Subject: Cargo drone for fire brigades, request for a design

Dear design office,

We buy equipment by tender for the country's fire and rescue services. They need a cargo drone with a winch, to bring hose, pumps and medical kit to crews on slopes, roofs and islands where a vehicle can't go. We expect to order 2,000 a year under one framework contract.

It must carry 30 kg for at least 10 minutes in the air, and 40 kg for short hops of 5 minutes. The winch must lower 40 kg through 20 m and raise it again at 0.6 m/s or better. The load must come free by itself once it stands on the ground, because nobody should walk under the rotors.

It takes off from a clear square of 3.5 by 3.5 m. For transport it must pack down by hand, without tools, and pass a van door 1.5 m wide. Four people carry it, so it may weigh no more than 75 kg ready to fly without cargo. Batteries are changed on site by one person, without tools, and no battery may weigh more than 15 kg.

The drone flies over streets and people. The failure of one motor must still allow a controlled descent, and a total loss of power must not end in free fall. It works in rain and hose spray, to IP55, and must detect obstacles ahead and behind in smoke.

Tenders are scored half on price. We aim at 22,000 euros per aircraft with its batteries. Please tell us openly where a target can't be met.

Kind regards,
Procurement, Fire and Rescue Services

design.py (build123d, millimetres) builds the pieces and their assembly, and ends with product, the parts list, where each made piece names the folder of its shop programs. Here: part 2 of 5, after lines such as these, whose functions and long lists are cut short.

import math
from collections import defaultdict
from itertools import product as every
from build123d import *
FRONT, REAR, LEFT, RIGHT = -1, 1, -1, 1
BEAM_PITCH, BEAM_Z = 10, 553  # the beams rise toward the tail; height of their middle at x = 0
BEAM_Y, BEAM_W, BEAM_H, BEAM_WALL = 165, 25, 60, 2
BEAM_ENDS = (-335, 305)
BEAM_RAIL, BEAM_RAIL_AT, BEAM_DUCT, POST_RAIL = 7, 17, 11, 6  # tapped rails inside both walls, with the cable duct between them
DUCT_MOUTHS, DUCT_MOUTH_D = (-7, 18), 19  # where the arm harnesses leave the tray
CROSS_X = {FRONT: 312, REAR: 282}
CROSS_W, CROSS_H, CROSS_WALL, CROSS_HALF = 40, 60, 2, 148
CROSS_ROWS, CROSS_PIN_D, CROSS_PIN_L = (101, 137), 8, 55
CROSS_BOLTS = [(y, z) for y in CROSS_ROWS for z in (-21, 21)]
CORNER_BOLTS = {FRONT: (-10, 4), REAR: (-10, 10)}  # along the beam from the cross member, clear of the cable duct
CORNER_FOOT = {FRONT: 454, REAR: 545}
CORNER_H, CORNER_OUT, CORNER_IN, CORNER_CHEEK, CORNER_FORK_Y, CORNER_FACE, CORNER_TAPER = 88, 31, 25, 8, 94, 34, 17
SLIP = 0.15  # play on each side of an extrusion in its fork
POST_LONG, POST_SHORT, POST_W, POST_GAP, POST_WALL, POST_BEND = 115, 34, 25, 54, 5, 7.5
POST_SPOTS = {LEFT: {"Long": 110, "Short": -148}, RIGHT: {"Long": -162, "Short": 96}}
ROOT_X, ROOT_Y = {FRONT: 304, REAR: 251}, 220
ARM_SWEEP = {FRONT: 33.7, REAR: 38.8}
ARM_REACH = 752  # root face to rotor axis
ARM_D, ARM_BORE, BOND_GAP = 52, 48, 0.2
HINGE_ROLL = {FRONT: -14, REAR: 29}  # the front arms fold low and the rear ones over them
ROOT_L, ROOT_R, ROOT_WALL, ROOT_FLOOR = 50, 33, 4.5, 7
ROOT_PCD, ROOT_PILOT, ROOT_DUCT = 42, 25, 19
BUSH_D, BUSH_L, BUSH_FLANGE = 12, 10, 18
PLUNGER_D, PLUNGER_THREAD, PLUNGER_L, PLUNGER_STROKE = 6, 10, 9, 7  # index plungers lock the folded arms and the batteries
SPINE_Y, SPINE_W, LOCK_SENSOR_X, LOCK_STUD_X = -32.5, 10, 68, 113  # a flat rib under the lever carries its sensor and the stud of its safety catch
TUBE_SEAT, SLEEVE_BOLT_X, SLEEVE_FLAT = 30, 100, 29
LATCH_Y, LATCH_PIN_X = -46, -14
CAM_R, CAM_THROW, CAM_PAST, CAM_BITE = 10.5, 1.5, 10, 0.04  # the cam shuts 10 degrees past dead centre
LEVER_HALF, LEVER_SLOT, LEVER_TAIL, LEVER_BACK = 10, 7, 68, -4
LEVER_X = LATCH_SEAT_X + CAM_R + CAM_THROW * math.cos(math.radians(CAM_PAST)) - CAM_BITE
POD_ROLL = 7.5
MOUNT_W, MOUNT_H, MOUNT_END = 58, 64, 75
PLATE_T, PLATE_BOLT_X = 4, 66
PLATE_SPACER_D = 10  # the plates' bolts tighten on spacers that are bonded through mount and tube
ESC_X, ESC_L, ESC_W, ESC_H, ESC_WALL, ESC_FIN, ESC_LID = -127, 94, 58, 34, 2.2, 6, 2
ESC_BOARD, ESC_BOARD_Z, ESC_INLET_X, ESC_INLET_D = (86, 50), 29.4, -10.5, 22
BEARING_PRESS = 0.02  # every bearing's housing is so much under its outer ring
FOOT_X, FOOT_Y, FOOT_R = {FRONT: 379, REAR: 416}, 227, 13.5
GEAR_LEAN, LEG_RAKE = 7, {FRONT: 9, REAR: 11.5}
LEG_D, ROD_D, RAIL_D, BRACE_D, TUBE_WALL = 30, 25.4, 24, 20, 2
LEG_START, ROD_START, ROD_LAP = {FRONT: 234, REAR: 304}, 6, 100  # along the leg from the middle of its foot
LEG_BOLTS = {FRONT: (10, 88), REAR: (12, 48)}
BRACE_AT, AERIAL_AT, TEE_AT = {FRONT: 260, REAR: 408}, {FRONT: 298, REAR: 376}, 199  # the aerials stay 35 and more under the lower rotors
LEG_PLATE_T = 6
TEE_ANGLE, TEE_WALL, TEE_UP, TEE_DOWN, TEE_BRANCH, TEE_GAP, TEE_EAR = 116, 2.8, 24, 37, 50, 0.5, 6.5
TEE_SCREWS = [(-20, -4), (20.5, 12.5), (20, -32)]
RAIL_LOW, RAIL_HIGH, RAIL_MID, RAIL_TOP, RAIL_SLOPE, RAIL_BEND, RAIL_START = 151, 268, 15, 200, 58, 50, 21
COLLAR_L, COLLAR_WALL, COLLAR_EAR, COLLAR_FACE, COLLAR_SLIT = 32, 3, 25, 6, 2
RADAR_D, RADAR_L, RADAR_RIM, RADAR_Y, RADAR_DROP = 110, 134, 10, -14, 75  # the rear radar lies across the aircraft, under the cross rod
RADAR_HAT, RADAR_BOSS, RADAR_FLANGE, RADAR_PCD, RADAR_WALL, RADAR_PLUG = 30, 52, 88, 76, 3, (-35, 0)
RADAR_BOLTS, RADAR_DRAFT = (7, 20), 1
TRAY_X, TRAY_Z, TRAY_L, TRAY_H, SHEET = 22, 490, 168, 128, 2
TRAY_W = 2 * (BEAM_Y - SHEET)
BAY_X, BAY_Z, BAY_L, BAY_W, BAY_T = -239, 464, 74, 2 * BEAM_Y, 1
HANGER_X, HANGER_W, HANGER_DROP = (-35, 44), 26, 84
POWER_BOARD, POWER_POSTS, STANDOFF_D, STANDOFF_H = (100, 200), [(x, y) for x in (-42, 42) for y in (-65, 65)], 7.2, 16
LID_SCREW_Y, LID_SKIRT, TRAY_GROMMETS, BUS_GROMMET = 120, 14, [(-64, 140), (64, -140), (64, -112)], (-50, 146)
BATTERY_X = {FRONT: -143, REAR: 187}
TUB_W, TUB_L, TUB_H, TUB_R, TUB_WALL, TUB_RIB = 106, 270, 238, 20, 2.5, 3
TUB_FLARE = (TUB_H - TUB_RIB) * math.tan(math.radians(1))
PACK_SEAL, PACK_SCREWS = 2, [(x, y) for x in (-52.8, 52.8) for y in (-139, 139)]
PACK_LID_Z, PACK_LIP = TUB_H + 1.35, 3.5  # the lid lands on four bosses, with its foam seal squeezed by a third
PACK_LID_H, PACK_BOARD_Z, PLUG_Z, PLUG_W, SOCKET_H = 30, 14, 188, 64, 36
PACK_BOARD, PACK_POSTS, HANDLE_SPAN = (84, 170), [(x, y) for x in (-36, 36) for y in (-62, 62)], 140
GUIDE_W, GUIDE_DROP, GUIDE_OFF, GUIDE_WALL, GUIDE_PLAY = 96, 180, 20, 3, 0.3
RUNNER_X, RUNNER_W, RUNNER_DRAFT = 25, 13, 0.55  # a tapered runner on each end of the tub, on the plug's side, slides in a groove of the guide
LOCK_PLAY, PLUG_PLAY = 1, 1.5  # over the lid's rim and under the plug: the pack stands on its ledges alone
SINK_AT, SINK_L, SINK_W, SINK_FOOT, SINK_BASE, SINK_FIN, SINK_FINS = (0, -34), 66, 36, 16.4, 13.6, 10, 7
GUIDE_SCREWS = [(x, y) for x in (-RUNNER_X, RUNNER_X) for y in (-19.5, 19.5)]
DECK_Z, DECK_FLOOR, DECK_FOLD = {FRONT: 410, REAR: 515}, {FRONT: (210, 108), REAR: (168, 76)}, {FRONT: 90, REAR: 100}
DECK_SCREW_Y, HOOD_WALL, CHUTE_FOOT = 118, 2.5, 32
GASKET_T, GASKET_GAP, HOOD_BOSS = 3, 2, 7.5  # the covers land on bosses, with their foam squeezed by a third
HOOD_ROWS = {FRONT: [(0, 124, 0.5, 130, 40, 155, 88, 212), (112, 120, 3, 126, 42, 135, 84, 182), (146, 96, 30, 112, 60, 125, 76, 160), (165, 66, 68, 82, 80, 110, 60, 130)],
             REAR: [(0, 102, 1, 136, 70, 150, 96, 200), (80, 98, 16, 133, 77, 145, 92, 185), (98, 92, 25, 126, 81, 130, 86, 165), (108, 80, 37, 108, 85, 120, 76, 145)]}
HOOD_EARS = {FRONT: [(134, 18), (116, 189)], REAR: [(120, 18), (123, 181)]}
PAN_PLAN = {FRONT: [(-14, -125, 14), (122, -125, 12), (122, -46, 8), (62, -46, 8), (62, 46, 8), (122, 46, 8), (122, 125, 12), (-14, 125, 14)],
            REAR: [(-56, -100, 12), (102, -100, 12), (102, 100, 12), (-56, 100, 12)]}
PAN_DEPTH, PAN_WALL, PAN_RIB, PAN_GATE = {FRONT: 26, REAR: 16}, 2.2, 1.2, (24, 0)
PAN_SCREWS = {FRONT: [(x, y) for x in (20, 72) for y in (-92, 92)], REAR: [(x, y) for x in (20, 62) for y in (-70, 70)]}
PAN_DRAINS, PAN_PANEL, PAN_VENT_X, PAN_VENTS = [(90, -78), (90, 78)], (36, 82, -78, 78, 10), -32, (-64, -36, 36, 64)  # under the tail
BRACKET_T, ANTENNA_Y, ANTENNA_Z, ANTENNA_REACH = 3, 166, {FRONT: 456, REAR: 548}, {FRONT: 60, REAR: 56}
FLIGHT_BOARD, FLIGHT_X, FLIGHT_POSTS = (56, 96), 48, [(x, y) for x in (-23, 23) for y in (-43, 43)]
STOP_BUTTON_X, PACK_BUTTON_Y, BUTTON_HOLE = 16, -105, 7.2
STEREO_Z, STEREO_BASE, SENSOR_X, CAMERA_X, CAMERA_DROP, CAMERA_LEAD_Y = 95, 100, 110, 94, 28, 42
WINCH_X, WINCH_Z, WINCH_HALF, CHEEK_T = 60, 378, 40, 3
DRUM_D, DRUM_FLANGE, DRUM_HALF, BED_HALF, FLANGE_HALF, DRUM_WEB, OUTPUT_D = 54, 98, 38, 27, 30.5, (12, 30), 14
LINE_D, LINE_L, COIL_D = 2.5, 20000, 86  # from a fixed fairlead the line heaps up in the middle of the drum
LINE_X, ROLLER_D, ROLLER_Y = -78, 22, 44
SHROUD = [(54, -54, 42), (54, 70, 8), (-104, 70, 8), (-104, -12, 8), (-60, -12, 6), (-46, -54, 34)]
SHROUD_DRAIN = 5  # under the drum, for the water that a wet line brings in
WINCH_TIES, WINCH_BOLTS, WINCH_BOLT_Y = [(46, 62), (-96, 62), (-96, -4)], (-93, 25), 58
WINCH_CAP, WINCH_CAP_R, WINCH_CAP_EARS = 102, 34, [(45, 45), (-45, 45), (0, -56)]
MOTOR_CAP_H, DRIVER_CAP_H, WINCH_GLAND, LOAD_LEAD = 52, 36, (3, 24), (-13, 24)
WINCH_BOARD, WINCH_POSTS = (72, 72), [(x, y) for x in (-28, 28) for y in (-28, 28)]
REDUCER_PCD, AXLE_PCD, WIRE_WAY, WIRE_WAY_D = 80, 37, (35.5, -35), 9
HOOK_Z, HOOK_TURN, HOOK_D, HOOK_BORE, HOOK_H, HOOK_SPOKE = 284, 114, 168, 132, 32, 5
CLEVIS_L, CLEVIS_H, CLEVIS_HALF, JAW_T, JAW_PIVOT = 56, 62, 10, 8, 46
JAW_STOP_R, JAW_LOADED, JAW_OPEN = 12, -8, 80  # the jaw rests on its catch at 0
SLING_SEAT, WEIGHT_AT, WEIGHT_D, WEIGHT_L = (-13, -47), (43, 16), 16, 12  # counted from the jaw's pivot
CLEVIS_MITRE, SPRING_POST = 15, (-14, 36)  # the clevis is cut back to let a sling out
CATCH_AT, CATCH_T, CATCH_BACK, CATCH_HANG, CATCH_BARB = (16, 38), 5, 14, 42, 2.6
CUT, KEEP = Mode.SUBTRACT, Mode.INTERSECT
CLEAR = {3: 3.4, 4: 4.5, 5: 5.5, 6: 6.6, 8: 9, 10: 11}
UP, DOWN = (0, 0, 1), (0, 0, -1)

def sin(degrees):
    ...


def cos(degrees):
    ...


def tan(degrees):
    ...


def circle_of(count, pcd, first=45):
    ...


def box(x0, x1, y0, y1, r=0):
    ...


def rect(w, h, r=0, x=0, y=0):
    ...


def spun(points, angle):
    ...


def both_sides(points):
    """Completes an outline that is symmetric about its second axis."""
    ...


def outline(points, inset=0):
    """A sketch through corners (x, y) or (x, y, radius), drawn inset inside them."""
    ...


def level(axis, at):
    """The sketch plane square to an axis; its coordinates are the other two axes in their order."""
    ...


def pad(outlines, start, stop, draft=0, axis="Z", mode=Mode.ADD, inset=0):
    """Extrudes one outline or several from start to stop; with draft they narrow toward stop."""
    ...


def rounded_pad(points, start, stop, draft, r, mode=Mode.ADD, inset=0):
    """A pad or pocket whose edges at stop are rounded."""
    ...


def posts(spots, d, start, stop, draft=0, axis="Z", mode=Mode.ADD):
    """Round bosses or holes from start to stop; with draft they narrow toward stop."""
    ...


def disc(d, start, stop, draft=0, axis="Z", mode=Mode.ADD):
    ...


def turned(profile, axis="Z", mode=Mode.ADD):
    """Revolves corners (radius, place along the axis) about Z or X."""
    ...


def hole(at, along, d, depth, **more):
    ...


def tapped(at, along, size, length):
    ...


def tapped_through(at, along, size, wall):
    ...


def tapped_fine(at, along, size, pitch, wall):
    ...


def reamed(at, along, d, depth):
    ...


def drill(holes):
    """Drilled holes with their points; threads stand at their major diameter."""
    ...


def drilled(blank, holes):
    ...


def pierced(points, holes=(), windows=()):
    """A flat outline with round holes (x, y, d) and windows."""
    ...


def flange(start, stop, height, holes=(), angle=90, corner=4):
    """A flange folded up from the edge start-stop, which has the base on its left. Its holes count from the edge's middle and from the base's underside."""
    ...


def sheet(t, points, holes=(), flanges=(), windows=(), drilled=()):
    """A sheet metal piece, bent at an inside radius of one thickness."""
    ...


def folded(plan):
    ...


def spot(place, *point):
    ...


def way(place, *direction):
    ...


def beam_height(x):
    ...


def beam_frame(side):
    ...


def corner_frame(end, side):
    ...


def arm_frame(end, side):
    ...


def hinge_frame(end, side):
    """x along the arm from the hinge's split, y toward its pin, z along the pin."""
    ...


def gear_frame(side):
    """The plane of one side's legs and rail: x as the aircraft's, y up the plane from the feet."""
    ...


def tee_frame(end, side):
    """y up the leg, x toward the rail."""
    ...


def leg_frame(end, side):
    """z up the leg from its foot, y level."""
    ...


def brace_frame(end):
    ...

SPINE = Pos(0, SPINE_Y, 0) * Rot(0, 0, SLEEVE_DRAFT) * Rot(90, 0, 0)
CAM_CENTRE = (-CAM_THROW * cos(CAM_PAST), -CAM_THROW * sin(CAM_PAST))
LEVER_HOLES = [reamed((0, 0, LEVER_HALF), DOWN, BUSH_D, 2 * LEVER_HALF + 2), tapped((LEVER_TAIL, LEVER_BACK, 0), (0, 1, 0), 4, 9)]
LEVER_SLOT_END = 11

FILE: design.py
def lever_forging():
    rest = spot(SPINE, LEVER_X + LEVER_TAIL - 4, 0, 0).Y - LATCH_Y  # the tail lies on the sleeve
    head = box(CAM_CENTRE[0] - CAM_R - 1.3, 18, CAM_CENTRE[1] - CAM_R - 1.3, CAM_CENTRE[1] + CAM_R + 1.3, 11)
    grip = [(8, -9), (38, -9.5, 40), (LEVER_TAIL - 12, LEVER_BACK - 1.3), (LEVER_TAIL + 10, LEVER_BACK - 1.3, 2), (LEVER_TAIL + 8, rest, 3), (LEVER_TAIL - 6, rest, 3), (LEVER_TAIL - 16, 4, 12), (8, 6)]
    with BuildPart() as forging:
        for face in (-1, 1):
            pad(head, 0, face * LEVER_HALF, 3)
            pad(grip, 0, face * 4, 3)
    return forging.part


def make_latch_lever():
    x, y = CAM_CENTRE
    with BuildPart() as lever:
        add(lever_forging())
        pad([(30, y + CAM_R), (x - CAM_R, y + CAM_R, CAM_R), (x - CAM_R, y - CAM_R, CAM_R), (30, y - CAM_R), (30, -20), (-20, -20), (-20, 20), (30, 20)], -12, 12, mode=CUT)  # the cam
        pad(box(LEVER_TAIL - 30, LEVER_TAIL + 15, -20, LEVER_BACK, 5), -12, 12, mode=CUT)  # seat of the fork
        pad(box(-20, LEVER_SLOT_END, -20, 20), -LEVER_SLOT / 2, LEVER_SLOT / 2, mode=CUT)
        drill(LEVER_HOLES)
    return lever.part


CLIP_HOLES = [hole((0, 0, 0), (0, -1, 0), CLEAR[4], 4)]
SAFETY_BARB = (LOCK_STUD_X + 2.3 - LEVER_X - LEVER_TAIL, spot(SPINE, LOCK_STUD_X, 0, 5.7).Y - LATCH_Y - LEVER_BACK)


def clip_moulding():
    """The small fork on the lever's tail carries no load in flight."""
    fork = [(-7, 0), (34, 0), (34, -2.8), (12, -2.8, 5), (12, -16, 5), (34, -18), (34, -20.8), (9.2, -18.6, 7.8), (9.2, -2.8, 1), (-7, -2.8)]
    x, y = SAFETY_BARB  # the safety catch snaps under the stud's head; lifting its tab frees it
    catch = [(x + 1.6, 0, 1), (x + 1.6, y), (x, y), (x, y + 0.8), (x + 1.8, y + 4.2), (x + 3.6, y + 4.2), (x + 4.4, y + 2.2), (34, y + 2.2), (34, y), (x + 3.6, y, 1), (x + 3.6, 0, 1)]
    with BuildPart() as clip:
        for face in (-1, 1):
            pad(fork[:1] + catch + fork[1:], 0, face * 6, 1)
    return clip.part


def make_lever_fork():
    return drilled(clip_moulding(), CLIP_HOLES)


def make_arm_tube():
    """Drawn about the rotor axis. The root is drilled for both hands."""
    start = ROOT_L - ARM_REACH
    twist = HINGE_ROLL[REAR] - POD_ROLL
    with BuildPart() as tube:
        turned(box(ARM_BORE / 2, ARM_D / 2, start + TUBE_SEAT, MOUNT_END), "X")
        posts([(-PLATE_BOLT_X, 0), (PLATE_BOLT_X, 0)], PLATE_SPACER_D + BOND_GAP, -30, 30, mode=CUT)
        posts([(ESC_X + ESC_INLET_X, 0)], ESC_INLET_D, -30, 30, axis="Y", mode=CUT)
        with Locations(*(Pos(start + SLEEVE_BOLT_X, 0, 0) * Rot(hand * twist, 0, 0) for hand in (-1, 1))):
            Cylinder(3.1, 60, mode=CUT)
        with Locations(*(Pos(start + LOCK_SENSOR_X, 0, 0) * Rot(90 + hand * twist, 0, 0) * Pos(0, 0, ARM_D / 2) for hand in (-1, 1))):
            Cylinder(3.1, 10, mode=CUT)
    return tube.part


# Frame

def beam_section(side):
    half, rail = BEAM_H / 2 - BEAM_WALL, [(BEAM_WALL, BEAM_DUCT, 0.5), (BEAM_RAIL, BEAM_DUCT, 1)]
    upper = [*rail, (BEAM_RAIL, half, 1), (BEAM_W - BEAM_WALL, half, 1)]
    upper += [(BEAM_W - thick, BEAM_RAIL_AT + dz, 1) for thick, dz in ((BEAM_WALL, 5), (POST_RAIL, 4), (POST_RAIL, -4), (BEAM_WALL, -5))]
    duct = upper + [(y, -z, r) for y, z, r in reversed(upper)]
    return pierced(box(0, side * BEAM_W, -BEAM_H / 2, BEAM_H / 2, 3), windows=[[(side * y, z, r) for y, z, r in duct]])


def corner_screws(end):
    """x and z of the four screws that pass through a beam and tie both cheeks of its corner block."""
    return [(p.X, p.Z) for along in CORNER_BOLTS[end] for rail in (-1, 1) for p in [spot(beam_frame(RIGHT), end * CROSS_X[end] / cos(BEAM_PITCH) + along, 0, rail * BEAM_RAIL_AT)]]


def tray_screws():
    return [(x, beam_height(x) + rail * BEAM_RAIL_AT) for x in HANGER_X for rail in (-1, 1)]


def duct_entry(end, side):
    """Where an arm's axis meets the beam's outer wall."""
    return spot(arm_frame(end, side), (BEAM_Y + BEAM_W - 1 - ROOT_Y) / cos(ARM_SWEEP[end]), 0, 0)


def beam_holes(side):
    to_beam, inward = beam_frame(side).inverse(), (0, side, 0)
    guides = [(x + dx, beam_height(x) + dz) for x in BATTERY_X.values() for dx, dz in GUIDE_SCREWS]
    holes = [hole(spot(to_beam, x, side * BEAM_Y, z), inward, CLEAR[6], BEAM_W + 1) for x, z in corner_screws(FRONT) + corner_screws(REAR)]
    holes += [tapped_through(spot(to_beam, x, side * BEAM_Y, z), inward, 6, BEAM_RAIL) for x, z in tray_screws()]
    holes += [tapped_through(spot(to_beam, x, side * BEAM_Y, z), inward, 5, BEAM_RAIL) for x, z in guides + bay_screws()]
    holes += [hole((x, 0, 0), inward, DUCT_MOUTH_D, 4) for x in DUCT_MOUTHS]
    holes += [hole((spot(to_beam, *duct_entry(end, side)).X, side * BEAM_W, -6), (0, -side, 0), ROOT_PILOT, POST_RAIL + 1) for end in (FRONT, REAR)]
    return holes + [tapped_through((x, side * BEAM_W, z), (0, -side, 0), 5, POST_RAIL) for x in POST_SPOTS[side].values() for z in (-BEAM_RAIL_AT, BEAM_RAIL_AT)]


def make_side_beam(side):
    with BuildPart() as beam:
        extrude(level("X", BEAM_ENDS[0]) * beam_section(side), BEAM_ENDS[1] - BEAM_ENDS[0], dir=(1, 0, 0))
        drill(beam_holes(side))
    return beam.part


CROSS_HOLES = [hole((-CROSS_W / 2, y, z), (1, 0, 0), CLEAR[6], CROSS_W + 1) for y, z in both_sides(CROSS_BOLTS)]
CROSS_HOLES += [hole((-CROSS_W / 2, side * y, 0), (1, 0, 0), CROSS_PIN_D, CROSS_W + 1) for y in CROSS_ROWS for side in (LEFT, RIGHT)]


def make_cross_member():
    with BuildPart() as member:
        pad(rect(CROSS_W, CROSS_H, 4), -CROSS_HALF, CROSS_HALF, axis="Y")
        pad(rect(CROSS_W, CROSS_H, 4), -CROSS_HALF, CROSS_HALF, axis="Y", mode=CUT, inset=CROSS_WALL)
        drill(CROSS_HOLES)
    return member.part


def on_arm_face(end, across, behind=0):
    """A point of a corner block's plan: outward from the cross member, and outward from the beam's inner face."""
    sweep = ARM_SWEEP[end]
    return ROOT_X[end] - CROSS_X[end] + across * cos(sweep) - behind * sin(sweep), ROOT_Y - BEAM_Y - across * sin(sweep) - behind * cos(sweep)


def leg_screws(end):
    return [(-26, -8), (25.5, -26), on_arm_face(end, 0, 6)]


def corner_section(end, side):
    """One fork takes the beam, one the cross member, and the slanted face the arm."""
    slot, fork, tip = BEAM_W + 2 * SLIP, CROSS_W / 2 + SLIP, CORNER_FORK_Y - BEAM_Y
    flank = (on_arm_face(end, -CORNER_FACE)[1] - slot - 4) / cos(ARM_SWEEP[end] - CORNER_TAPER)
    heel = on_arm_face(end, flank * sin(CORNER_TAPER) - CORNER_FACE, flank * cos(CORNER_TAPER))
    plan = [(*on_arm_face(end, -CORNER_FACE), 2), (*on_arm_face(end, CORNER_FACE), 2), (CORNER_OUT, slot + 5, 3), (CORNER_OUT, tip, 2), (fork, tip, 1), (fork, -CORNER_CHEEK, 1), (-fork, -CORNER_CHEEK, 1), (-fork, tip, 1),
            (-CORNER_IN, tip, 1), (-CORNER_IN, -22, 3), (-32, -14, 3), (-32, 0, 1), (24, 0, 0.5), (24, slot, 0.5), (heel[0], slot, 1), (*heel, 1)]
    return outline([(end * x, side * y, r) for x, y, r in plan])


def corner_holes(end, side):
    local = corner_frame(end, side).inverse()
    hinge, middle = local * hinge_frame(end, side), beam_height(end * CROSS_X[end]) - CORNER_FOOT[end]
    inward, back, wall = way(hinge, -1, 0, 0), (-end, 0, 0), CORNER_OUT - CROSS_W / 2 - SLIP
    holes = [hole(spot(hinge, -ROOT_L, 0, 0), inward, ROOT_PILOT, 50)]
    holes += [tapped(spot(hinge, -ROOT_L, y, z), inward, 6, 10.6) for y, z in circle_of(4, ROOT_PCD)]
    holes += [hole(spot(local, x, side * (BEAM_Y - CORNER_CHEEK), z), (0, side, 0), CLEAR[6], CORNER_CHEEK + 1) for x, z in corner_screws(end)]
    holes += [tapped(spot(local, x, side * (BEAM_Y + BEAM_W + 2 * SLIP), z), (0, side, 0), 6, 10 if x > CROSS_X[REAR] else 8.3) for x, z in corner_screws(end)]
    for y, z in ((side * (y - BEAM_Y), middle + z) for y, z in CROSS_BOLTS):
        holes += [hole((-end * CORNER_IN, y, z), (end, 0, 0), CLEAR[6], 6), tapped_through((end * CORNER_OUT, y, z), back, 6, wall)]
    holes += [hole((end * CORNER_OUT, side * (y - BEAM_Y), middle), back, CROSS_PIN_D, CORNER_OUT + CORNER_IN + 1) for y in CROSS_ROWS]
    holes += [tapped_through((end * CORNER_OUT, side * (DECK_SCREW_Y - BEAM_Y), middle + dz), back, 5, wall) for dz in (-8, 8)]
    holes += [tapped_through((end * CORNER_OUT, side * (ANTENNA_Y - BEAM_Y + dy), ANTENNA_Z[end] - CORNER_FOOT[end] + 28), back, 4, wall) for dy in (-16, 16)]
    return holes + [tapped((end * x, side * y, 0), UP, 6, 12) for x, y in leg_screws(end)]


def make_corner_block(end, side):
    with BuildPart() as block:
        extrude(corner_section(end, side), CORNER_H, dir=UP)
        drill(corner_holes(end, side))
    return block.part


POST_HOLES = [hole((0, y, 0), (1, 0, 0), CLEAR[5], POST_WALL + 1) for y in (-BEAM_RAIL_AT, BEAM_RAIL_AT)]


def post_corners(reach):
    """The middle line of a fork that stands out along x from the beam."""
    half = (POST_GAP + POST_WALL) / 2
    prong = [(POST_WALL / 2, half), (reach - 12, half), (reach - 1, half + 3)]
    return prong[::-1] + [(x, -y) for x, y in prong]


def make_side_post(reach):
    with BuildPart() as post:
        with BuildLine() as path:
            FilletPolyline(*post_corners(reach), radius=POST_BEND)
        with BuildSketch(Plane(path.wire() @ 0, x_dir=UP, z_dir=path.wire() % 0)):
            Rectangle(POST_W, POST_WALL)
        sweep(path=path.wire())
        drill(POST_HOLES)
    return post.part


# Landing gear

def leg_tilt(end):
    return math.degrees(math.acos(cos(GEAR_LEAN) * cos(LEG_RAKE[end])))


def leg_length(end):
    return (CORNER_FOOT[end] - LEG_PLATE_T - FOOT_R) / cos(leg_tilt(end))


def leg_holes(end, d):
    return [hole((d / 2, 0, LEG_START[end] + z), (-1, 0, 0), CLEAR[5], d + 1) for z in LEG_BOLTS[end]]


def make_leg(end):
    top, slope = leg_length(end), 20 * tan(leg_tilt(end))
    with BuildPart() as leg:
        turned(box(LEG_D / 2 - TUBE_WALL, LEG_D / 2, LEG_START[end], top + 10))
        pad([(-20, top + slope), (20, top - slope), (20, top + 20), (-20, top + 20)], -20, 20, axis="Y", mode=CUT)
        drill(leg_holes(end, LEG_D))
    return leg.part


def make_extension_rod(end):
    with BuildPart() as rod:
        turned(box(ROD_D / 2 - TUBE_WALL, ROD_D / 2, ROD_START, LEG_START[end] + ROD_LAP))
        drill(leg_holes(end, ROD_D))
    return rod.part


def leg_plate(end):
    x, y = leg_screws(end)[2]
    reach = {FRONT: 37, REAR: 48}[end]
    plan = [(-36, -16, 8), (26, -38, 8), (reach, reach - 62, 8), (reach, 26, 8), (x + 4, y + 11, 8), (x - 12, y + 6, 8)]
    return sheet(LEG_PLATE_T, plan, [(x, y, CLEAR[6]) for x, y in leg_screws(end)])


def make_leg_plate(end):
    return folded(leg_plate(end))


def brace_half(end):
    return spot(leg_frame(end, RIGHT), 0, 0, BRACE_AT[end]).Y


def brace_splay(end):
    """The legs' angle from square to their cross rod."""
    return math.degrees(math.asin(sin(GEAR_LEAN) * cos(LEG_RAKE[end])))


def brace_holes(end):
    up = way(brace_frame(end).inverse(), *UP)
    return [hole(up * BRACE_D / 2 + Vector(0, RADAR_Y - along, 0), -up, CLEAR[5], BRACE_D + 1) for along in RADAR_BOLTS if end == REAR]


def make_cross_rod(end):
    half = brace_half(end)
    with BuildPart() as rod:
        disc(BRACE_D, 10 - half, half - 10, axis="Y")
        disc(BRACE_D - 2 * TUBE_WALL, -half, half, axis="Y", mode=CUT)
        with Locations(*(Pos(0, side * half, 0) * Rot(side * brace_splay(end), 0, 0) for side in (LEFT, RIGHT))):
            Cylinder(LEG_D / 2 + 0.05, 60, mode=CUT)  # coped to the legs
        drill(brace_holes(end))
    return rod.part


def rail_corners():
    run = (RAIL_HIGH - RAIL_LOW) / tan(RAIL_SLOPE)
    halves = []
    for end in (FRONT, REAR):
        tee = gear_frame(RIGHT).inverse() * tee_frame(end, RIGHT)
        start, along = tee.position, way(tee, sin(TEE_ANGLE), cos(TEE_ANGLE), 0)
        halves.append([start + along * RAIL_START, start + along * ((RAIL_LOW - start.Y) / along.Y), Vector(RAIL_MID + end * (RAIL_TOP / 2 + run), RAIL_LOW), Vector(RAIL_MID + end * RAIL_TOP / 2, RAIL_HIGH)])
    return [(p.X, p.Y) for p in halves[0] + halves[1][::-1]]


def make_gear_rail():
    with BuildPart() as rail:
        with BuildLine() as path:
            FilletPolyline(*rail_corners(), radius=RAIL_BEND)
        with BuildSketch(Plane(path.wire() @ 0, z_dir=path.wire() % 0)):
            Circle(RAIL_D / 2)
            Circle(RAIL_D / 2 - TUBE_WALL, mode=CUT)
        sweep(path=path.wire())
    return rail.part


def tee_holes(hand):
    return [tapped_through((hand * x, y, TEE_EAR), DOWN, 4, TEE_EAR) if hand < 0 else hole((x, y, TEE_EAR), DOWN, CLEAR[4], TEE_EAR) for x, y in TEE_SCREWS]


def tee_tubes(hand, wall, past=0):
    """The leg and the rail where the tee holds them, wall thicker."""
    with BuildPart() as tubes:
        disc(ROD_D + 2 * wall, -TEE_DOWN - past, TEE_UP + past, axis="Y")
        with BuildSketch(Plane((0, 0, 0), x_dir=DOWN, z_dir=(hand * sin(TEE_ANGLE), cos(TEE_ANGLE), 0))):
            Circle(RAIL_D / 2 + wall)
        extrude(amount=TEE_BRANCH + past)
    return tubes.part


def tee_casting(hand):
    ears = [(-25.5, -12, 4), (-13, -32), (15, -38, 3), (26, -38, 5), (42, -8), (26, 18.5, 5), (-13, 20), (-25.5, 4, 4)]
    with BuildPart() as half:
        add(tee_tubes(hand, TEE_WALL, 2))
        ends = [(-30, TEE_UP), *(((TEE_BRANCH - y * cos(TEE_ANGLE)) / sin(TEE_ANGLE), y) for y in (TEE_UP, -TEE_DOWN)), (-30, -TEE_DOWN)]
        pad([(hand * x, y) for x, y in ends], TEE_GAP, ROD_D, 3, mode=KEEP)
        pad([(hand * x, y, *r) for x, y, *r in ears], TEE_GAP, TEE_EAR, 2)
        add(tee_tubes(hand, 0, 10), mode=CUT)
    return half.part


def make_tee_half(hand):
    """hand 1 is the cap with clearance holes, -1 the tapped saddle."""
    return drilled(tee_casting(hand), tee_holes(hand))


COLLAR_HOLES = [hole((COLLAR_EAR, COLLAR_FACE, 0), (0, -1, 0), CLEAR[5], COLLAR_FACE), tapped_through((-COLLAR_EAR, COLLAR_FACE, 0), (0, -1, 0), 5, COLLAR_FACE)]


def collar_section():
    with BuildSketch(mode=Mode.PRIVATE) as section:
        Circle(LEG_D / 2 + COLLAR_WALL)
        add(outline(rect(2 * COLLAR_EAR + 13, 2 * COLLAR_FACE, 1)))
        add(outline(box(-40, 40, COLLAR_SLIT / 2, 40)), mode=KEEP)
        Circle(LEG_D / 2 + 0.02, mode=CUT)
    return section.sketch.face()


def make_aerial_collar():
    """One half; two go round a leg after it is welded and coated."""
    with BuildPart() as collar:
        extrude(collar_section(), COLLAR_L / 2, both=True)
        drill(COLLAR_HOLES)
    return collar.part


RADAR_SADDLE = Pos(0, RADAR_DROP, 0) * Rot(RADAR_DRAFT, 0, 0)  # z along the cross rod; it leans with the mount's draft
RADAR_MOUNT_HOLES = [hole(spot(RADAR_SADDLE, 0, -BRACE_D / 2 + 1, along), way(RADAR_SADDLE, 0, -1, 0), CLEAR[5], RADAR_WALL + 2) for along in RADAR_BOLTS]


def radar_drop(top, inset=0):
    """A teardrop round the radar's axis that runs up to top."""
    r, lean = RADAR_BOSS / 2 - inset, 14
    return both_sides([(r * (1 / cos(lean) + tan(lean)), -r, r - 0.5), (r / cos(lean) - top * tan(lean), top, 1)])


def radar_mount_moulding():
    seat = RADAR_DROP - BRACE_D / 2
    with BuildPart() as hat:
        disc(RADAR_FLANGE, 0, RADAR_WALL, 2)
        pad(radar_drop(seat + 4), 0, RADAR_HAT, RADAR_DRAFT)
        pad(radar_drop(seat - RADAR_WALL, RADAR_WALL), 0, RADAR_HAT - RADAR_WALL, RADAR_DRAFT, mode=CUT)
        with Locations(RADAR_SADDLE):
            Cylinder(BRACE_D / 2, 3 * RADAR_HAT, mode=CUT)
        posts([RADAR_PLUG], 11, 0, RADAR_WALL, 1, mode=CUT)
        posts(circle_of(4, RADAR_PCD), CLEAR[4] + 0.1, 0, RADAR_WALL, 1, mode=CUT)
    return hat.part


def make_radar_mount():
    return drilled(radar_mount_moulding(), RADAR_MOUNT_HOLES)


# Centre tray and batteries

def battery_floor(end):
    return beam_height(BATTERY_X[end]) - GUIDE_DROP


def tray_plan():
    x, y = TRAY_L / 2 - 2 * SHEET, TRAY_W / 2 - 2 * SHEET
    relief = 3
    corner = [(x, y - relief), (x - relief, y - relief, 1), (x - relief, y)]
    half = [(a, -b, *r) for a, b, *r in reversed(corner)] + corner
    flanges = []
    for side in (LEFT, RIGHT):
        mouths = [(p.X, p.Z, DUCT_MOUTH_D + 0.4) for u in DUCT_MOUTHS for p in [spot(beam_frame(side), u, 0, 0)]]
        holes = [(-side * (a - TRAY_X), z - TRAY_Z, d) for a, z, d in [(a, z, CLEAR[6]) for a, z in tray_screws()] + mouths]
        flanges.append(flange((side * (x - relief), side * y), (side * (relief - x), side * y), TRAY_H, holes, corner=1))
    for end in (FRONT, REAR):
        top = battery_floor(end) + PLUG_Z - PLUG_PLAY - TRAY_Z
        holes = [h for sign in (-1, 1) for h in ((sign * 30, top - 12, CLEAR[4]), (sign * 12, top - 12, 14), (sign * LID_SCREW_Y, TRAY_H - 8, 2.7))]
        flanges.insert(0, flange((end * x, end * (relief - y)), (end * x, end * (y - relief)), TRAY_H, holes, corner=1))
    floor = [(WINCH_X + a - TRAY_X, side * WINCH_BOLT_Y, CLEAR[6]) for a in WINCH_BOLTS for side in (LEFT, RIGHT)]
    floor += [(a, b, 12) for a, b in TRAY_GROMMETS] + [(*BUS_GROMMET, 6)] + [(a, b, STANDOFF_D) for a, b in POWER_POSTS]
    return sheet(SHEET, both_sides(half), floor, flanges)


def make_power_tray():
    return folded(tray_plan())


TRAY_LID_HOLES = [hole((end * (TRAY_L / 2 + 4), y, -8), (-end, 0, 0), 3.8, 5) for end in (FRONT, REAR) for y in (-LID_SCREW_Y, LID_SCREW_Y)]


def tray_lid_moulding():
    plan = rect(TRAY_L + 5, TRAY_W + 5, 3)
    with BuildPart() as lid:
        rounded_pad(plan, -LID_SKIRT, 2.2, 1, 2)
        pad(plan, -LID_SKIRT, 0, 1, mode=CUT, inset=2.2)
        pad([rect(TRAY_L - 20, 1.4, y=y) for y in range(-120, 121, 60)], 0, -5, 1)  # ribs
    return lid.part


def make_tray_lid():
    return drilled(tray_lid_moulding(), TRAY_LID_HOLES)


HANGER = sheet(SHEET, both_sides([(HANGER_W / 2 - 2, -HANGER_DROP, 3), (HANGER_W / 2, 14 - HANGER_DROP, 2), (HANGER_W / 2, 27, 4)]), [(0, z, CLEAR[6]) for z in (-BEAM_RAIL_AT, BEAM_RAIL_AT)], windows=[box(-8, 8, -52, -28, 3)])


def make_box_hanger():
    return folded(HANGER)


def bay_screws():
    return [(x, beam_height(x) - BEAM_RAIL_AT) for x in (BAY_X - 20, BAY_X + 20)]


def bay_plan():
    """The splash floor between the front cross member and the front battery."""
    x, y, tongue = BAY_L / 2, BAY_W / 2 - 2 * BAY_T, CORNER_FORK_Y - 3
    half = [(x - 2 * BAY_T, y - 4), (x - 5, y - 4, 1), (x - 5, y), (-x, y), (-x, tongue, 4), (-x - 22, tongue, 4)]
    flanges = [flange((x - 2 * BAY_T, 4 - y), (x - 2 * BAY_T, y - 4), 16)]
    for side in (LEFT, RIGHT):
        holes = [(-side * (a - BAY_X + 2.5), z - BAY_Z, CLEAR[5]) for a, z in bay_screws()]
        flanges.append(flange(*[(x - 5, side * y), (-x, side * y)][::side], 44, holes))
    return sheet(BAY_T, half + [(a, -b, *r) for a, b, *r in reversed(half)], flanges=flanges)


def make_bay_floor():
    return folded(bay_plan())


LATCH_HEIGHT, GUIDE_BOSS = PACK_LID_Z + 3 + LOCK_PLAY + PLUNGER_D / 2 - GUIDE_DROP, (0, 54 - GUIDE_DROP)
GUIDE_HOLES = [tapped_fine((0, LATCH_HEIGHT, PLUNGER_L - GUIDE_OFF), DOWN, PLUNGER_THREAD, 1, PLUNGER_L)]

def groove_rib(middle, flank):
    """One side of a groove: it follows the runner's flank and the tub's wall, and opens out at the top."""
    def section(y, lead_in=0):
        below_rim = TUB_H - GUIDE_DROP - y
        near = RUNNER_W / 2 - below_rim * tan(RUNNER_DRAFT) + GUIDE_PLAY
        crest = TUB_L / 2 + TUB_FLARE - below_rim * tan(1) + GUIDE_PLAY - BEAM_Y + lead_in
        corners = [(near + lead_in, -GUIDE_OFF, 0), (near + 2.4, -GUIDE_OFF, 0), (near + 2.25, crest, 0.3), (near + lead_in + 0.15, crest, 0.3)]
        return Face(Wire.make_polygon([(middle + flank * x, y - math.copysign(draft, y), z) for x, z, draft in corners]))
    with BuildPart() as rib:
        loft([section(12 - GUIDE_DROP), section(25), section(31, 1.1)], ruled=True)
    return rib.part


def guide_moulding():
    """y is up and z outward; z = 0 lies on the beam."""
    half, inner, outer = GUIDE_W / 2, -GUIDE_OFF, GUIDE_WALL - GUIDE_OFF
    foot = -GUIDE_DROP - 4
    plan = both_sides([(half - 16, foot - 1), (half - 14, foot - 12, 2), (half, foot - 12, 2), (half, 32, 4), (20, 32, 4), (13, LATCH_HEIGHT + 12, 8)])
    with BuildPart() as guide:
        pad(plan, inner, outer, 1)
        pad(box(-32, 32, foot + 2, -42, 2), outer, outer + 8, 1)  # lattice
        pad([rect(18.4, 24.8, 1.5, x, foot + 17 + 27.5 * row) for x in (-20.6, 0, 20.6) for row in range(5)], outer + 8, outer, 1, mode=CUT)
        posts([GUIDE_BOSS], 30, outer, outer + 9, 1)
        posts([GUIDE_BOSS], 24, inner, outer + 6, 1, mode=CUT)
        pad([box(sign * half - 1.3 - sign * 1.5, sign * half + 1.3 - sign * 1.5, foot - 9, 26) for sign in (-1, 1)], outer, outer + 10, 1)  # edge ribs
        posts(GUIDE_SCREWS, 17, outer, 0, 1)
        posts(GUIDE_SCREWS, 11.4, inner, -4, 1, mode=CUT)
        posts(GUIDE_SCREWS, CLEAR[5] + 0.2, -4, 0, 1, mode=CUT)
        pad(box(-half + 1, half - 1, foot, -GUIDE_DROP), inner, inner - 28, 0.6)  # the ledge that carries the battery
        pad([rect(3, 10, x=sign * (half - 8), y=foot - 4) for sign in (-1, 1)], inner, inner - 20, 1)
        for middle, flank in every((-RUNNER_X, RUNNER_X), (-1, 1)):
            add(groove_rib(middle, flank))
        posts([(0, LATCH_HEIGHT)], 17, outer, inner + PLUNGER_L, 1)  # the lock's boss and its ribs
        pad([box(x - 1.1, x + 1.1, -42, LATCH_HEIGHT - 5) for x in (-5, 5)], outer, outer + 6, 1)
        posts([(0, LATCH_HEIGHT)], 8.6, inner + PLUNGER_L, inner, 1, mode=CUT)
    return guide.part


def make_battery_guide():
    return drilled(guide_moulding(), GUIDE_HOLES)


PACK_RIM = rect(TUB_W + 10, 2 * (BEAM_Y - GUIDE_OFF) - 0.8, 5)
RUNNERS = [box(RUNNER_X - RUNNER_W / 2, RUNNER_X + RUNNER_W / 2, sign * (TUB_L / 2 - 12), sign * (BEAM_Y - GUIDE_OFF - 0.7), 2.6) for sign in (-1, 1)]
PLUG_NOTCH = both_sides([(PLUG_W / 2 - 4, PLUG_Z + 14), (PLUG_W / 2 - 3, TUB_H + 1)])  # the plug slides in here


def make_battery_tub():
    plan = rect(TUB_W, TUB_L, TUB_R)
    bay = 56
    with BuildPart() as tub:
        rounded_pad(plan, TUB_H, TUB_RIB, 1, 3, inset=-TUB_FLARE)
        pad(PACK_RIM, TUB_H, TUB_H - 3, 1)
        pad(RUNNERS, TUB_H, 10, RUNNER_DRAFT)
        posts(PACK_SCREWS, 6.2, TUB_H, PACK_LID_Z, 3)
        posts(PACK_SCREWS, CLEAR[3], TUB_H - 3, PACK_LID_Z, mode=CUT)
        rounded_pad(plan, TUB_H, TUB_RIB + TUB_WALL, 1, 1, mode=CUT, inset=TUB_WALL - TUB_FLARE)
        pad([[corner[:2] for corner in runner] for runner in RUNNERS], TUB_H, 13, RUNNER_DRAFT, mode=CUT, inset=2.3)
        pad(plan, TUB_RIB, 0, 2, inset=4)  # standing rim
        pad(plan, 0, TUB_RIB, 2, mode=CUT, inset=5.8)
        pad([rect(TUB_W - 10, 1.8, y=bay * k) for k in range(-2, 3)], TUB_RIB, 0, 2)
        for slant in (-31, 31):
            pad([[(x, y + bay * (k + 0.5)) for x, y, _ in spun(rect(100, 1.6), slant)] for k in range(-2, 2)], TUB_RIB, 1, 2)
        pad(PLUG_NOTCH, 40, 70, axis="X", mode=CUT)
    return tub.part


def seal_face():
    return pierced([(x, y, TUB_R + 12) for x, y, _ in PACK_RIM], windows=[rect(TUB_W + 3.4, TUB_L + 3.4, TUB_R + 1.7)])


def make_battery_seal():
    with BuildPart() as seal:
        extrude(seal_face(), PACK_SEAL, dir=UP)
    return seal.part


PACK_LID_HOLES = [(0, -HANDLE_SPAN / 2, CLEAR[5]), (0, HANDLE_SPAN / 2, CLEAR[5]), (0, PACK_BUTTON_Y, BUTTON_HOLE)]


def make_battery_lid():
    plan = rect(TUB_W, TUB_L, TUB_R)
    with BuildPart() as lid:
        pad(PACK_RIM, 0, 3, 1)
        posts(PACK_SCREWS, CLEAR[3], 0, 3, mode=CUT)
        rounded_pad(plan, 3, PACK_LID_H, 8, 4, inset=-1)
        pad(plan, 0, -PACK_LIP, 3, inset=TUB_WALL - TUB_FLARE + 0.15)  # lip
        pad(plan, -PACK_LIP, 3, 1, mode=CUT, inset=1.4)
        rounded_pad(plan, 3, PACK_LID_H - TUB_WALL, 8, 1.5, mode=CUT, inset=1.4 + (3 + PACK_LIP) * tan(1))
        posts(PACK_POSTS, 7, PACK_LID_H - TUB_WALL, PACK_BOARD_Z, 1)
        posts(PACK_POSTS, 2.3, PACK_BOARD_Z, PACK_LID_H - 4, 0.5, mode=CUT)
        pad(rect(SINK_L + 0.2, SINK_W + 0.2, 0, *SINK_AT), PACK_LID_H - TUB_WALL, PACK_LID_H, mode=CUT)
        for x, y, d in PACK_LID_HOLES:
            posts([(x, y)], d, PACK_LID_H - TUB_WALL, PACK_LID_H, mode=CUT)
    return lid.part


def sink_section():
    pitch, half = (SINK_W - 1.8) / (SINK_FINS - 1), SINK_W / 2
    brim = PACK_LID_H - TUB_WALL - SINK_FOOT
    comb = [corner for k in range(SINK_FINS - 1) for y in [half - 1.8 - k * pitch] for corner in
            ((y, SINK_BASE + SINK_FIN), (y, SINK_BASE, 1), (y - pitch + 1.8, SINK_BASE, 1), (y - pitch + 1.8, SINK_BASE + SINK_FIN))]
    flank = [(half, 0, 1), (half, brim - 2), (half + 3, brim - 2), (half + 3, brim), (half, brim), (half, SINK_BASE + SINK_FIN)]
    return outline(flank + comb + [(-y, *rest) for y, *rest in reversed(flank)])


def make_pack_heat_sink():
    """It carries the heat of the pack's switches out through the lid."""
    with BuildPart() as sink:
        extrude(level("X", -SINK_L / 2) * sink_section(), SINK_L, dir=(1, 0, 0))
    return sink.part


# Nose and tail

# Modules on the decks' uprights: across, up, and half the span of their two screws
MODULES = {FRONT: {"Radio": (0, 148, 36), "Bus hub": (-52, 82, 28), "Converter": (52, 82, 28), "Down stereo camera": (0, 30, 50)}, REAR: {"Parachute": (0, 44, 60), "Parachute top": (0, 140, 60)}}
DECK_GROMMET, COAX_GROMMET = {FRONT: (-84, 24), REAR: (-70, 17)}, (106, 24)
LEAD_GROMMETS = {FRONT: [(-78, 40), (-92, 38)], REAR: [(-50, 17)]}  # one thin lead each: down camera and bus; rear radar
RADIO_SOCKETS = [(x, y) for x in (22, 38) for y in (-18, -6, 6, 18)]  # hub, video and six aerials


def deck_grommets(end):
    return [DECK_GROMMET[end]] + both_sides([COAX_GROMMET]) * (end == FRONT)


def deck_plan(end):
    """The upright lies flat here, with the floor folded up from it."""
    _, low, _, wide, foot, head, narrow, top = HOOD_ROWS[end][0]
    width, depth = DECK_FLOOR[end]
    (x1, y1), (x2, y2) = HOOD_EARS[end]
    half = [(width / 2, 2 * SHEET), (width / 2, 3 * SHEET), (x1 + 9, 3 * SHEET, 6), (x1 + 9, y1 + 10, 4), (wide + 1, foot, 4), (wide + 1, head, 4), (x2 + 10, y2 + 8, 8), (narrow, top + 1, 10)]
    middle = beam_height(end * CROSS_X[end]) - DECK_Z[end]
    holes = [h for sign in (-1, 1) for h in [(sign * x, y, 5.4) for x, y in HOOD_EARS[end]] + [(sign * DECK_SCREW_Y, middle + dz, CLEAR[5]) for dz in (-8, 8)]]
    holes += [(x + sign * span, y, CLEAR[4]) for x, y, span in MODULES[end].values() for sign in (-1, 1)] + [(x, y, 12) for x, y in deck_grommets(end)]
    holes += [(x, y, 6) for x, y in LEAD_GROMMETS[end]]
    floor = [(y, x, 3.8) for x, y in PAN_SCREWS[end]]
    if end == FRONT:
        floor += [(y, FLIGHT_X + x, CLEAR[3]) for x, y in FLIGHT_POSTS] + [(y, CAMERA_X, CLEAR[4]) for y in (-16, 16)] + both_sides([(CAMERA_LEAD_Y, CAMERA_X, 6)])
    return sheet(SHEET, both_sides(half), holes, [flange((-width / 2, 2 * SHEET), (width / 2, 2 * SHEET), depth, floor, DECK_FOLD[end])])


def make_deck(end):
    return folded(deck_plan(end))


def hood_outline(row):
    _, low, bottom, wide, foot, head, narrow, top = row
    return both_sides([(low, bottom, 8), (wide, foot, 14), (wide, head, 14), (narrow, top, 14)])


def hood_body(end, inset):
    """x across, y up, z outward from the rim."""
    rows = HOOD_ROWS[end]
    steep = (1, 1.1, 1.3, 0.6)
    with BuildPart() as body:
        loft([level("Z", row[0] - inset * (row is rows[-1])) * outline(hood_outline(row), inset * k) for row, k in zip(rows, steep)], ruled=True)
    return body.part


def hood_ears(end):
    return [(sign * x, y) for x, y in HOOD_EARS[end] for sign in (-1, 1)]


def hood_notches(end):
    """Outlines across and outward, with the heights between which they are open: the deck's floor, and the parachute's lid."""
    width, depth = DECK_FLOOR[end]
    notches = [(width / 2 + 1, depth - 1, -5, 22)] + [(77, 71, 170, 210)] * (end == REAR)
    return [(both_sides([(half + 2.5, -1), (half, deep, 3)]), low, high) for half, deep, low, high in notches]


def make_hood(end):
    with BuildPart() as hood:
        add(hood_body(end, 0))
        pad([rect(26, 15, 7, x - math.copysign(5.5, x), y) for x, y in hood_ears(end)], 0, 3, 1)
        add(hood_body(end, HOOD_WALL), mode=CUT)
        posts(hood_ears(end), HOOD_BOSS, 0, -GASKET_GAP, 2)
        posts(hood_ears(end), CLEAR[4], -GASKET_GAP, 3, mode=CUT)
        for notch, low, high in hood_notches(end):
            pad(notch, low, high, axis="Y", mode=CUT)
        if end == FRONT:
            posts([(sign * STEREO_BASE / 2, STEREO_Z) for sign in (-1, 1)], 18, 155, 170, 1, mode=CUT)
    return hood.part


def gasket_face(end):
    """The strip under one flank of a hood's rim."""
    rim = hood_outline(HOOD_ROWS[end][0])
    with BuildSketch(mode=Mode.PRIVATE) as strip:
        add(outline(rim, -1))
        for x, y in hood_ears(end):
            add(outline(rect(26, 15, 7, x - math.copysign(5.5, x), y)))
        add(outline(rim, 5), mode=CUT)
        add(outline(box(0.2 if end == FRONT else 80, 200, 9, 300)), mode=KEEP)
        with Locations(*HOOD_EARS[end]):
            Circle(HOOD_BOSS / 2 + 0.2, mode=CUT)
    return strip.sketch.face()


def make_gasket(end):
    with BuildPart() as gasket:
        extrude(gasket_face(end), GASKET_T, dir=UP)
    return gasket.part


def make_belly_pan(end):
    depth = PAN_DEPTH[end]
    with BuildPart() as pan:
        rounded_pad(PAN_PLAN[end], 0, -depth, 10, 3)
        rounded_pad(PAN_PLAN[end], 0, PAN_WALL - depth, 10, 1, mode=CUT, inset=PAN_WALL)
        if end == FRONT:
            pad([rect(96, 1.6, x=58, y=y) for y in (-104, -68, 68, 104)], -depth, -depth - PAN_RIB, 10)
        else:  # a bead round its panel, a row of vents and a drain in two corners
            pad(box(*PAN_PANEL), -depth, -depth - PAN_RIB, 10)
            pad(box(*PAN_PANEL), -depth - PAN_RIB, -depth, 10, mode=CUT, inset=1.4)
            pad([rect(3, 16, 1.4, PAN_VENT_X, y) for y in PAN_VENTS], -depth, PAN_WALL - depth, mode=CUT)
            posts(PAN_DRAINS, 8, -depth, PAN_WALL - depth, mode=CUT)
        posts([PAN_GATE], 6, -depth, -depth - PAN_RIB, 10)
        posts(PAN_SCREWS[end], 8, PAN_WALL - depth, 0, 1)
        posts(PAN_SCREWS[end], 2.8, 0, PAN_WALL - depth, 0.5, mode=CUT)
    return pan.part


def antenna_bracket(end):
    """The upright stands on x = 0."""
    reach = ANTENNA_REACH[end]
    holes = [(reach, 0, CLEAR[6]), (reach, 13, 6), (reach, -13, 6)] + [(STOP_BUTTON_X, 0, BUTTON_HOLE)] * (end == FRONT)
    knee = 2 * BRACKET_T
    return sheet(BRACKET_T, [(knee, -24), (reach + 24, -24, 22), (reach + 24, 24, 22), (knee, 24)], holes, [flange((knee, 24), (knee, -24), 36, [(y, 28, CLEAR[4]) for y in (-16, 16)])])


def make_antenna_bracket(end):
    return folded(antenna_bracket(end))


FRONT_RADAR_Z = 56
SENSOR_BRACKET = sheet(SHEET, [(-26, -36, 4), (-2 * SHEET, -36), (-2 * SHEET, 36), (-26, 36, 4)], [(CAMERA_X - SENSOR_X, y, CLEAR[4]) for y in (-16, 16)],
                       [flange((-2 * SHEET, -36), (-2 * SHEET, 36), STEREO_Z + 8, [(y, z - SHEET, d) for z in (FRONT_RADAR_Z, STEREO_Z) for y, d in ((-26, CLEAR[4]), (0, 12), (26, CLEAR[4]))])])
CAMERA_BRACKET = sheet(SHEET, [(-13, -24, 4), (13, -24, 4), (13, 32), (-13, 32)], [(0, y, CLEAR[4]) for y in (-16, 16)],
                       [flange((13, 32), (-13, 32), CAMERA_DROP + 13, [(-8, CAMERA_DROP, CLEAR[3]), (8, CAMERA_DROP, CLEAR[3]), (0, CAMERA_DROP, 5)], corner=8)])


def make_sensor_bracket():
    return folded(SENSOR_BRACKET)


def make_camera_bracket():
    return folded(CAMERA_BRACKET)


# Winch and hook

ROLLER_X = LINE_X + (ROLLER_D + LINE_D) / 2


def cheek_plan(hand):
    """hand 1 carries the axle and the driver, -1 the reducer."""
    top = TRAY_Z - WINCH_Z - 2 * CHEEK_T
    plan = [(-105, top), (-105, -13, 9), (-61, -13, 5), (-47, -55, 34), (-12, -55, 4), (0, -65, 7), (12, -55, 4), (55, -55, 36), (55, 74, 6), (42, top - 10, 4), (42, top)]
    holes = [(x, y, CLEAR[5]) for x, y in WINCH_TIES] + [(ROLLER_X, ROLLER_Y, 10.2), (*WIRE_WAY, WIRE_WAY_D)]
    holes += [(0, 0, 28.2)] if hand > 0 else [(0, 0, 48.2), *((x, y, 5.4) for x, y in circle_of(4, REDUCER_PCD, 0))]
    threads = WINCH_CAP_EARS + (WINCH_POSTS + circle_of(3, AXLE_PCD, 90)) * (hand > 0)
    ends = sorted((hand * -105, hand * 42), reverse=True)
    bolts = [(sum(ends) / 2 - hand * x, WINCH_BOLT_Y - WINCH_HALF, 8.75) for x in WINCH_BOLTS]
    return sheet(CHEEK_T, [(hand * x, *rest) for x, *rest in plan], [(hand * x, y, d) for x, y, d in holes], [flange((ends[0], top), (ends[1], top), 28, bolts)],
                 drilled=[tapped_through((hand * x, y, CHEEK_T), DOWN, 3, CHEEK_T) for x, y in threads])


def make_winch_cheek(hand):
    return folded(cheek_plan(hand))


SHROUD_HOLES = [hole((LINE_X, -13, 0), (0, 1, 0), 12.2, 6), hole((0, SHROUD[0][1] - 1, 0), (0, 1, 0), SHROUD_DRAIN, 6)]


def shroud_moulding():
    with BuildPart() as shroud:
        for face in (-1, 1):
            pad(SHROUD, 0, face * WINCH_HALF, 0.6)
        for face in (-1, 1):
            pad(SHROUD, face * WINCH_HALF, 0, 0.6, mode=CUT, inset=3 - WINCH_HALF * tan(0.6))
    return shroud.part


def make_winch_shroud():
    return drilled(shroud_moulding(), SHROUD_HOLES)


def winch_cap(depth):
    plan = rect(WINCH_CAP, WINCH_CAP, WINCH_CAP_R)
    with BuildPart() as cap:
        rounded_pad(plan, 0, depth, 2, 4)
        posts(WINCH_CAP_EARS, 14, 0, 3, 2)
        rounded_pad(plan, 0, depth - 2.2, 2, 1.8, mode=CUT, inset=2.2)
        posts(WINCH_CAP_EARS, 3.7, 0, 3, 2.5, mode=CUT)
    return cap.part


def make_winch_motor_cap():
    return winch_cap(MOTOR_CAP_H)


def make_winch_driver_cap():
    with BuildPart() as cap:
        add(winch_cap(DRIVER_CAP_H))
        fins = [(x, min(43, 16 + math.sqrt(28 ** 2 - max(abs(x) - 16, 0) ** 2))) for x in range(-39, 40, 6)]
        pad([box(x - 1.2, x + 1.2, -reach, 4 if abs(x) < 20 else reach) for x, reach in fins], DRIVER_CAP_H, DRIVER_CAP_H + 6, 3)
        for place, d in ((WINCH_GLAND, 12.4), (LOAD_LEAD, 6.1)):
            posts([place], d, DRIVER_CAP_H - 3, DRIVER_CAP_H, 2, mode=CUT)
    return cap.part


def drum_seat(bearing):
    seat = (bearing - BEARING_PRESS) / 2
    return [(seat + 0.5, DRUM_HALF), (seat, DRUM_HALF - 0.5), (seat, DRUM_HALF - 7), (bearing / 2 - 1.5, DRUM_HALF - 7), (bearing / 2 - 1.5, DRUM_WEB[1])]


DRUM_BORES = {-1: drum_seat(58) + [(23.5, DRUM_WEB[1]), (23.5, -DRUM_WEB[0]), (OUTPUT_D / 2, -DRUM_WEB[0])], 1: drum_seat(37) + [(OUTPUT_D / 2, DRUM_WEB[1])]}  # seats of a 6809 and a 6805
DRUM_HUB_R = {-1: 32, 1: 22}
DRUM_HOLES = [hole((0, DRUM_D / 2 + 3, FLANGE_HALF), DOWN, 3, 4.5)]  # the line's end is knotted here
KEY_W, KEY_FLOOR, KEYWAY_TO = 5, 4, 9.3  # DIN 6885 for a shaft of 14


def make_winch_drum():
    ends = {sense: [(DRUM_D / 2, BED_HALF), (DRUM_FLANGE / 2, BED_HALF), (DRUM_FLANGE / 2, FLANGE_HALF), (hub, FLANGE_HALF), (hub, DRUM_HALF), *DRUM_BORES[sense]] for sense, hub in DRUM_HUB_R.items()}
    with BuildPart() as drum:
        turned(ends[1] + [(r, -z) for r, z in reversed(ends[-1])])
        pad(box(0, KEYWAY_TO, -KEY_W / 2, KEY_W / 2), *DRUM_WEB, mode=CUT)
        drill(DRUM_HOLES)
    return drum.part


AXLE_PROFILE = [(12, -12), (12.505, -11.5), (12.505, -5), (14, -5), (14, 0), (23, 0), (23, 3)]
AXLE_BORE = 16
AXLE_HOLES = [hole((x, y, 3), DOWN, CLEAR[3], 4) for x, y in circle_of(3, AXLE_PCD, 90)]


def make_winch_axle():
    with BuildPart() as axle:
        turned([(AXLE_BORE / 2, -12), *AXLE_PROFILE, (AXLE_BORE / 2, 3)])
        drill(AXLE_HOLES)
    return axle.part


ROLLER_HALF, ROLLER_BORE = WINCH_HALF - 1.5, BUSH_D


def make_line_roller():
    with BuildPart() as roller:
        turned(box(ROLLER_BORE / 2, ROLLER_D / 2, -ROLLER_HALF, ROLLER_HALF))
    return roller.part


FAIRLEAD_PROFILE = [(5, 14), (6, 13), (6, 3), (4.8, 3), (4.8, 0), (13, 0), (13, -6)]
FAIRLEAD_BORE, FAIRLEAD_R = 5, 6  # under a swinging load the line runs over a round mouth


def make_fairlead():
    with BuildPart() as fairlead:
        turned([(FAIRLEAD_BORE / 2, 14), *FAIRLEAD_PROFILE, (FAIRLEAD_BORE / 2, -6, FAIRLEAD_R)])
    return fairlead.part


STEM_PROFILE = [(4, -19), (5, -18), (5, -3), (3.9, -3), (3.9, 0), (18, 0), (18, 40), (7, 51), (7, 65), (6, 66)]
STEM_HOLES = [hole((-7, 0, 59), (1, 0, 0), 5, 15)]  # for the line's spliced eye


def make_hook_stem():
    with BuildPart() as stem:
        turned([(0, -19), *STEM_PROFILE, (0, 66)])
        drill(STEM_HOLES)
    return stem.part


def make_hook_ring():
    outer, inner, lean = HOOK_D / 2, HOOK_BORE / 2, HOOK_H * tan(2)
    with BuildPart() as ring:
        pad([rect(HOOK_BORE + 6, 26), rect(12, HOOK_BORE + 6)], 0, -HOOK_SPOKE, 3)
        disc(44, 0, -HOOK_SPOKE, 3)
        turned([(inner, 0), (outer, 0), (outer - lean, -HOOK_H, 5), (inner + lean, -HOOK_H, 3)])
        turned([(inner + 2, 0), (outer - 2, 0), (outer - 2 - lean, 2.2 - HOOK_H, 3), (inner + 2 + lean, 2.2 - HOOK_H, 1)], mode=CUT)
        disc(CLEAR[10], 0, -HOOK_SPOKE, 3, mode=CUT)
    return ring.part


CLEVIS_SECTION = both_sides([(JAW_T / 2 + 0.4, -15, 1), (JAW_T / 2 + 0.4, -CLEVIS_H, 1), (CLEVIS_HALF, -CLEVIS_H, 2), (CLEVIS_HALF, 0, 1)])
CLEVIS_HOLES = [tapped_through((0, 0, 0), DOWN, 10, 15), reamed((0, CLEVIS_HALF, -JAW_PIVOT), (0, -1, 0), 8.02, 22), hole((0, CLEVIS_HALF, JAW_STOP_R - JAW_PIVOT), (0, -1, 0), 5, 22),
                tapped((CATCH_AT[0], CLEVIS_HALF, CATCH_AT[1] - JAW_PIVOT), (0, -1, 0), 3, 9), hole((SPRING_POST[0], CLEVIS_HALF, SPRING_POST[1] - JAW_PIVOT), (0, -1, 0), 5, 22)]


def make_hook_clevis():
    with BuildPart() as clevis:
        pad(CLEVIS_SECTION, -CLEVIS_L / 2, CLEVIS_L / 2, axis="X")
        pad([(-CLEVIS_L / 2, 0), (CLEVIS_H * tan(CLEVIS_MITRE) - CLEVIS_L / 2, -CLEVIS_H), (-CLEVIS_L / 2, -CLEVIS_H)], -CLEVIS_HALF, CLEVIS_HALF, axis="Y", mode=CUT)
        drill(CLEVIS_HOLES)
    return clevis.part


JAW_HOLES = [reamed((0, 0, JAW_T), DOWN, 8.1, JAW_T + 2)]


def jaw_face():
    """The load draws the jaw against its stop, with the sling under the pivot. Unloaded, its spring and the weight on its arm tip it until the sling slides off the bill."""
    with BuildSketch(mode=Mode.PRIVATE) as jaw:
        Circle(JAW_STOP_R + 7)
        add(outline([(-13, 12), (-31, -16, 20), (-31, -72, 18), (36, -33, 3), (31, -25, 3), (-19, -52, 6), (-19, -24, 8), (0, -16)]))
        add(outline([(10, -6), (56, 10, 8), (49, 29, 8), (6, 12)]))
        with Locations(WEIGHT_AT):
            Circle(CLEAR[6] / 2, mode=CUT)
        with BuildLine(mode=Mode.PRIVATE) as travel:
            CenterArc((0, 0), JAW_STOP_R, 91.4 + JAW_LOADED, JAW_OPEN - JAW_LOADED - 2.8)
        SlotArc(travel.edge(), 5.6, mode=CUT)
    return jaw.sketch.face()


def make_hook_jaw():
    with BuildPart() as jaw:
        extrude(jaw_face(), JAW_T, dir=UP)
        drill(JAW_HOLES)
    return jaw.part


CATCH_REACH = math.dist(CATCH_AT, WEIGHT_AT) + WEIGHT_D / 2
CATCH_SET = math.degrees(math.atan2(WEIGHT_AT[1] - CATCH_AT[1], WEIGHT_AT[0] - CATCH_AT[0]))
CATCH_LIFT = next(math.degrees(math.atan2(y - CATCH_AT[1], x - CATCH_AT[0])) for x, y in spun([WEIGHT_AT], -JAW_LOADED)) - CATCH_SET  # until it meets the loaded jaw's weight
CATCH_FALL = CATCH_SET - math.degrees(math.atan2(-CATCH_AT[1], -CATCH_AT[0]) + math.asin((CATCH_BACK + 6.5) / math.hypot(*CATCH_AT)))  # until its back meets the head of the jaw's pin


def catch_face():
    """Its barbed toe hooks over the weight, and the jaw's spring keeps it there. The load draws the weight out of the barb, and the catch drops away."""
    toe, shelf, heel = CATCH_REACH, -WEIGHT_D / 2, WEIGHT_D / 2 * tan(22.5)
    return pierced([(-5, -5, 4), (16, -CATCH_BACK, 6), (toe + 5, -CATCH_BACK, 5), (toe + 5, 9, 3), (toe - CATCH_BARB, 9, 1), (toe - CATCH_BARB, heel + CATCH_BARB), (toe, heel, 2), (toe, shelf, 2), (18, shelf, 6), (4, 5, 4), (-5, 5, 4)], [(0, 0, 4.2)])


def make_hook_catch():
    with BuildPart() as catch:
        extrude(catch_face(), CATCH_T, dir=UP)
    return catch.part


# Circuit boards, with the places of their leads and sockets; pole 1 is plus, -1 minus and 0 the bus

PACK_LEAD_D, ESC_LEAD_D, PHASE_LEAD_D, WINCH_LEAD_D = 7.5, 4, 3.2, 1.8
ESC_PADS, ESC_LOCK, ESC_LEADS = {1: (ESC_INLET_X, 5.2), -1: (ESC_INLET_X, -5.2), 0: (-35, -19)}, (-35, 19), [(13, y) for y in (-11, 0, 11)]
LINK_PADS, BANK_PADS = {1: (-6, -19.5), -1: (-13, -19.5)}, {1: (-6, 20.7), -1: (-13, 20.7)}
TRUNKS, TRUNK_BUS, OUTLET_Y = {"NOSE": (-41, 24), "TAIL": (41, -4), "WINCH": (41, -28)}, -6.8, 48
PACK_PADS = {("cells", 1): (-13, -70), ("plug", 1): (13, -70), ("cells", -1): (0, 70), ("plug", -1): (14, 7), ("cells", 0): (34, -24), ("plug", 0): (-33, -14)}
PACK_BUTTON_SOCKET = (-33, -46)
FLIGHT_SOCKETS = {"supply": (8, 34), "bus": (8, -34), "stop": (21, -31), LEFT: (-23, -30), RIGHT: (-23, 18)}
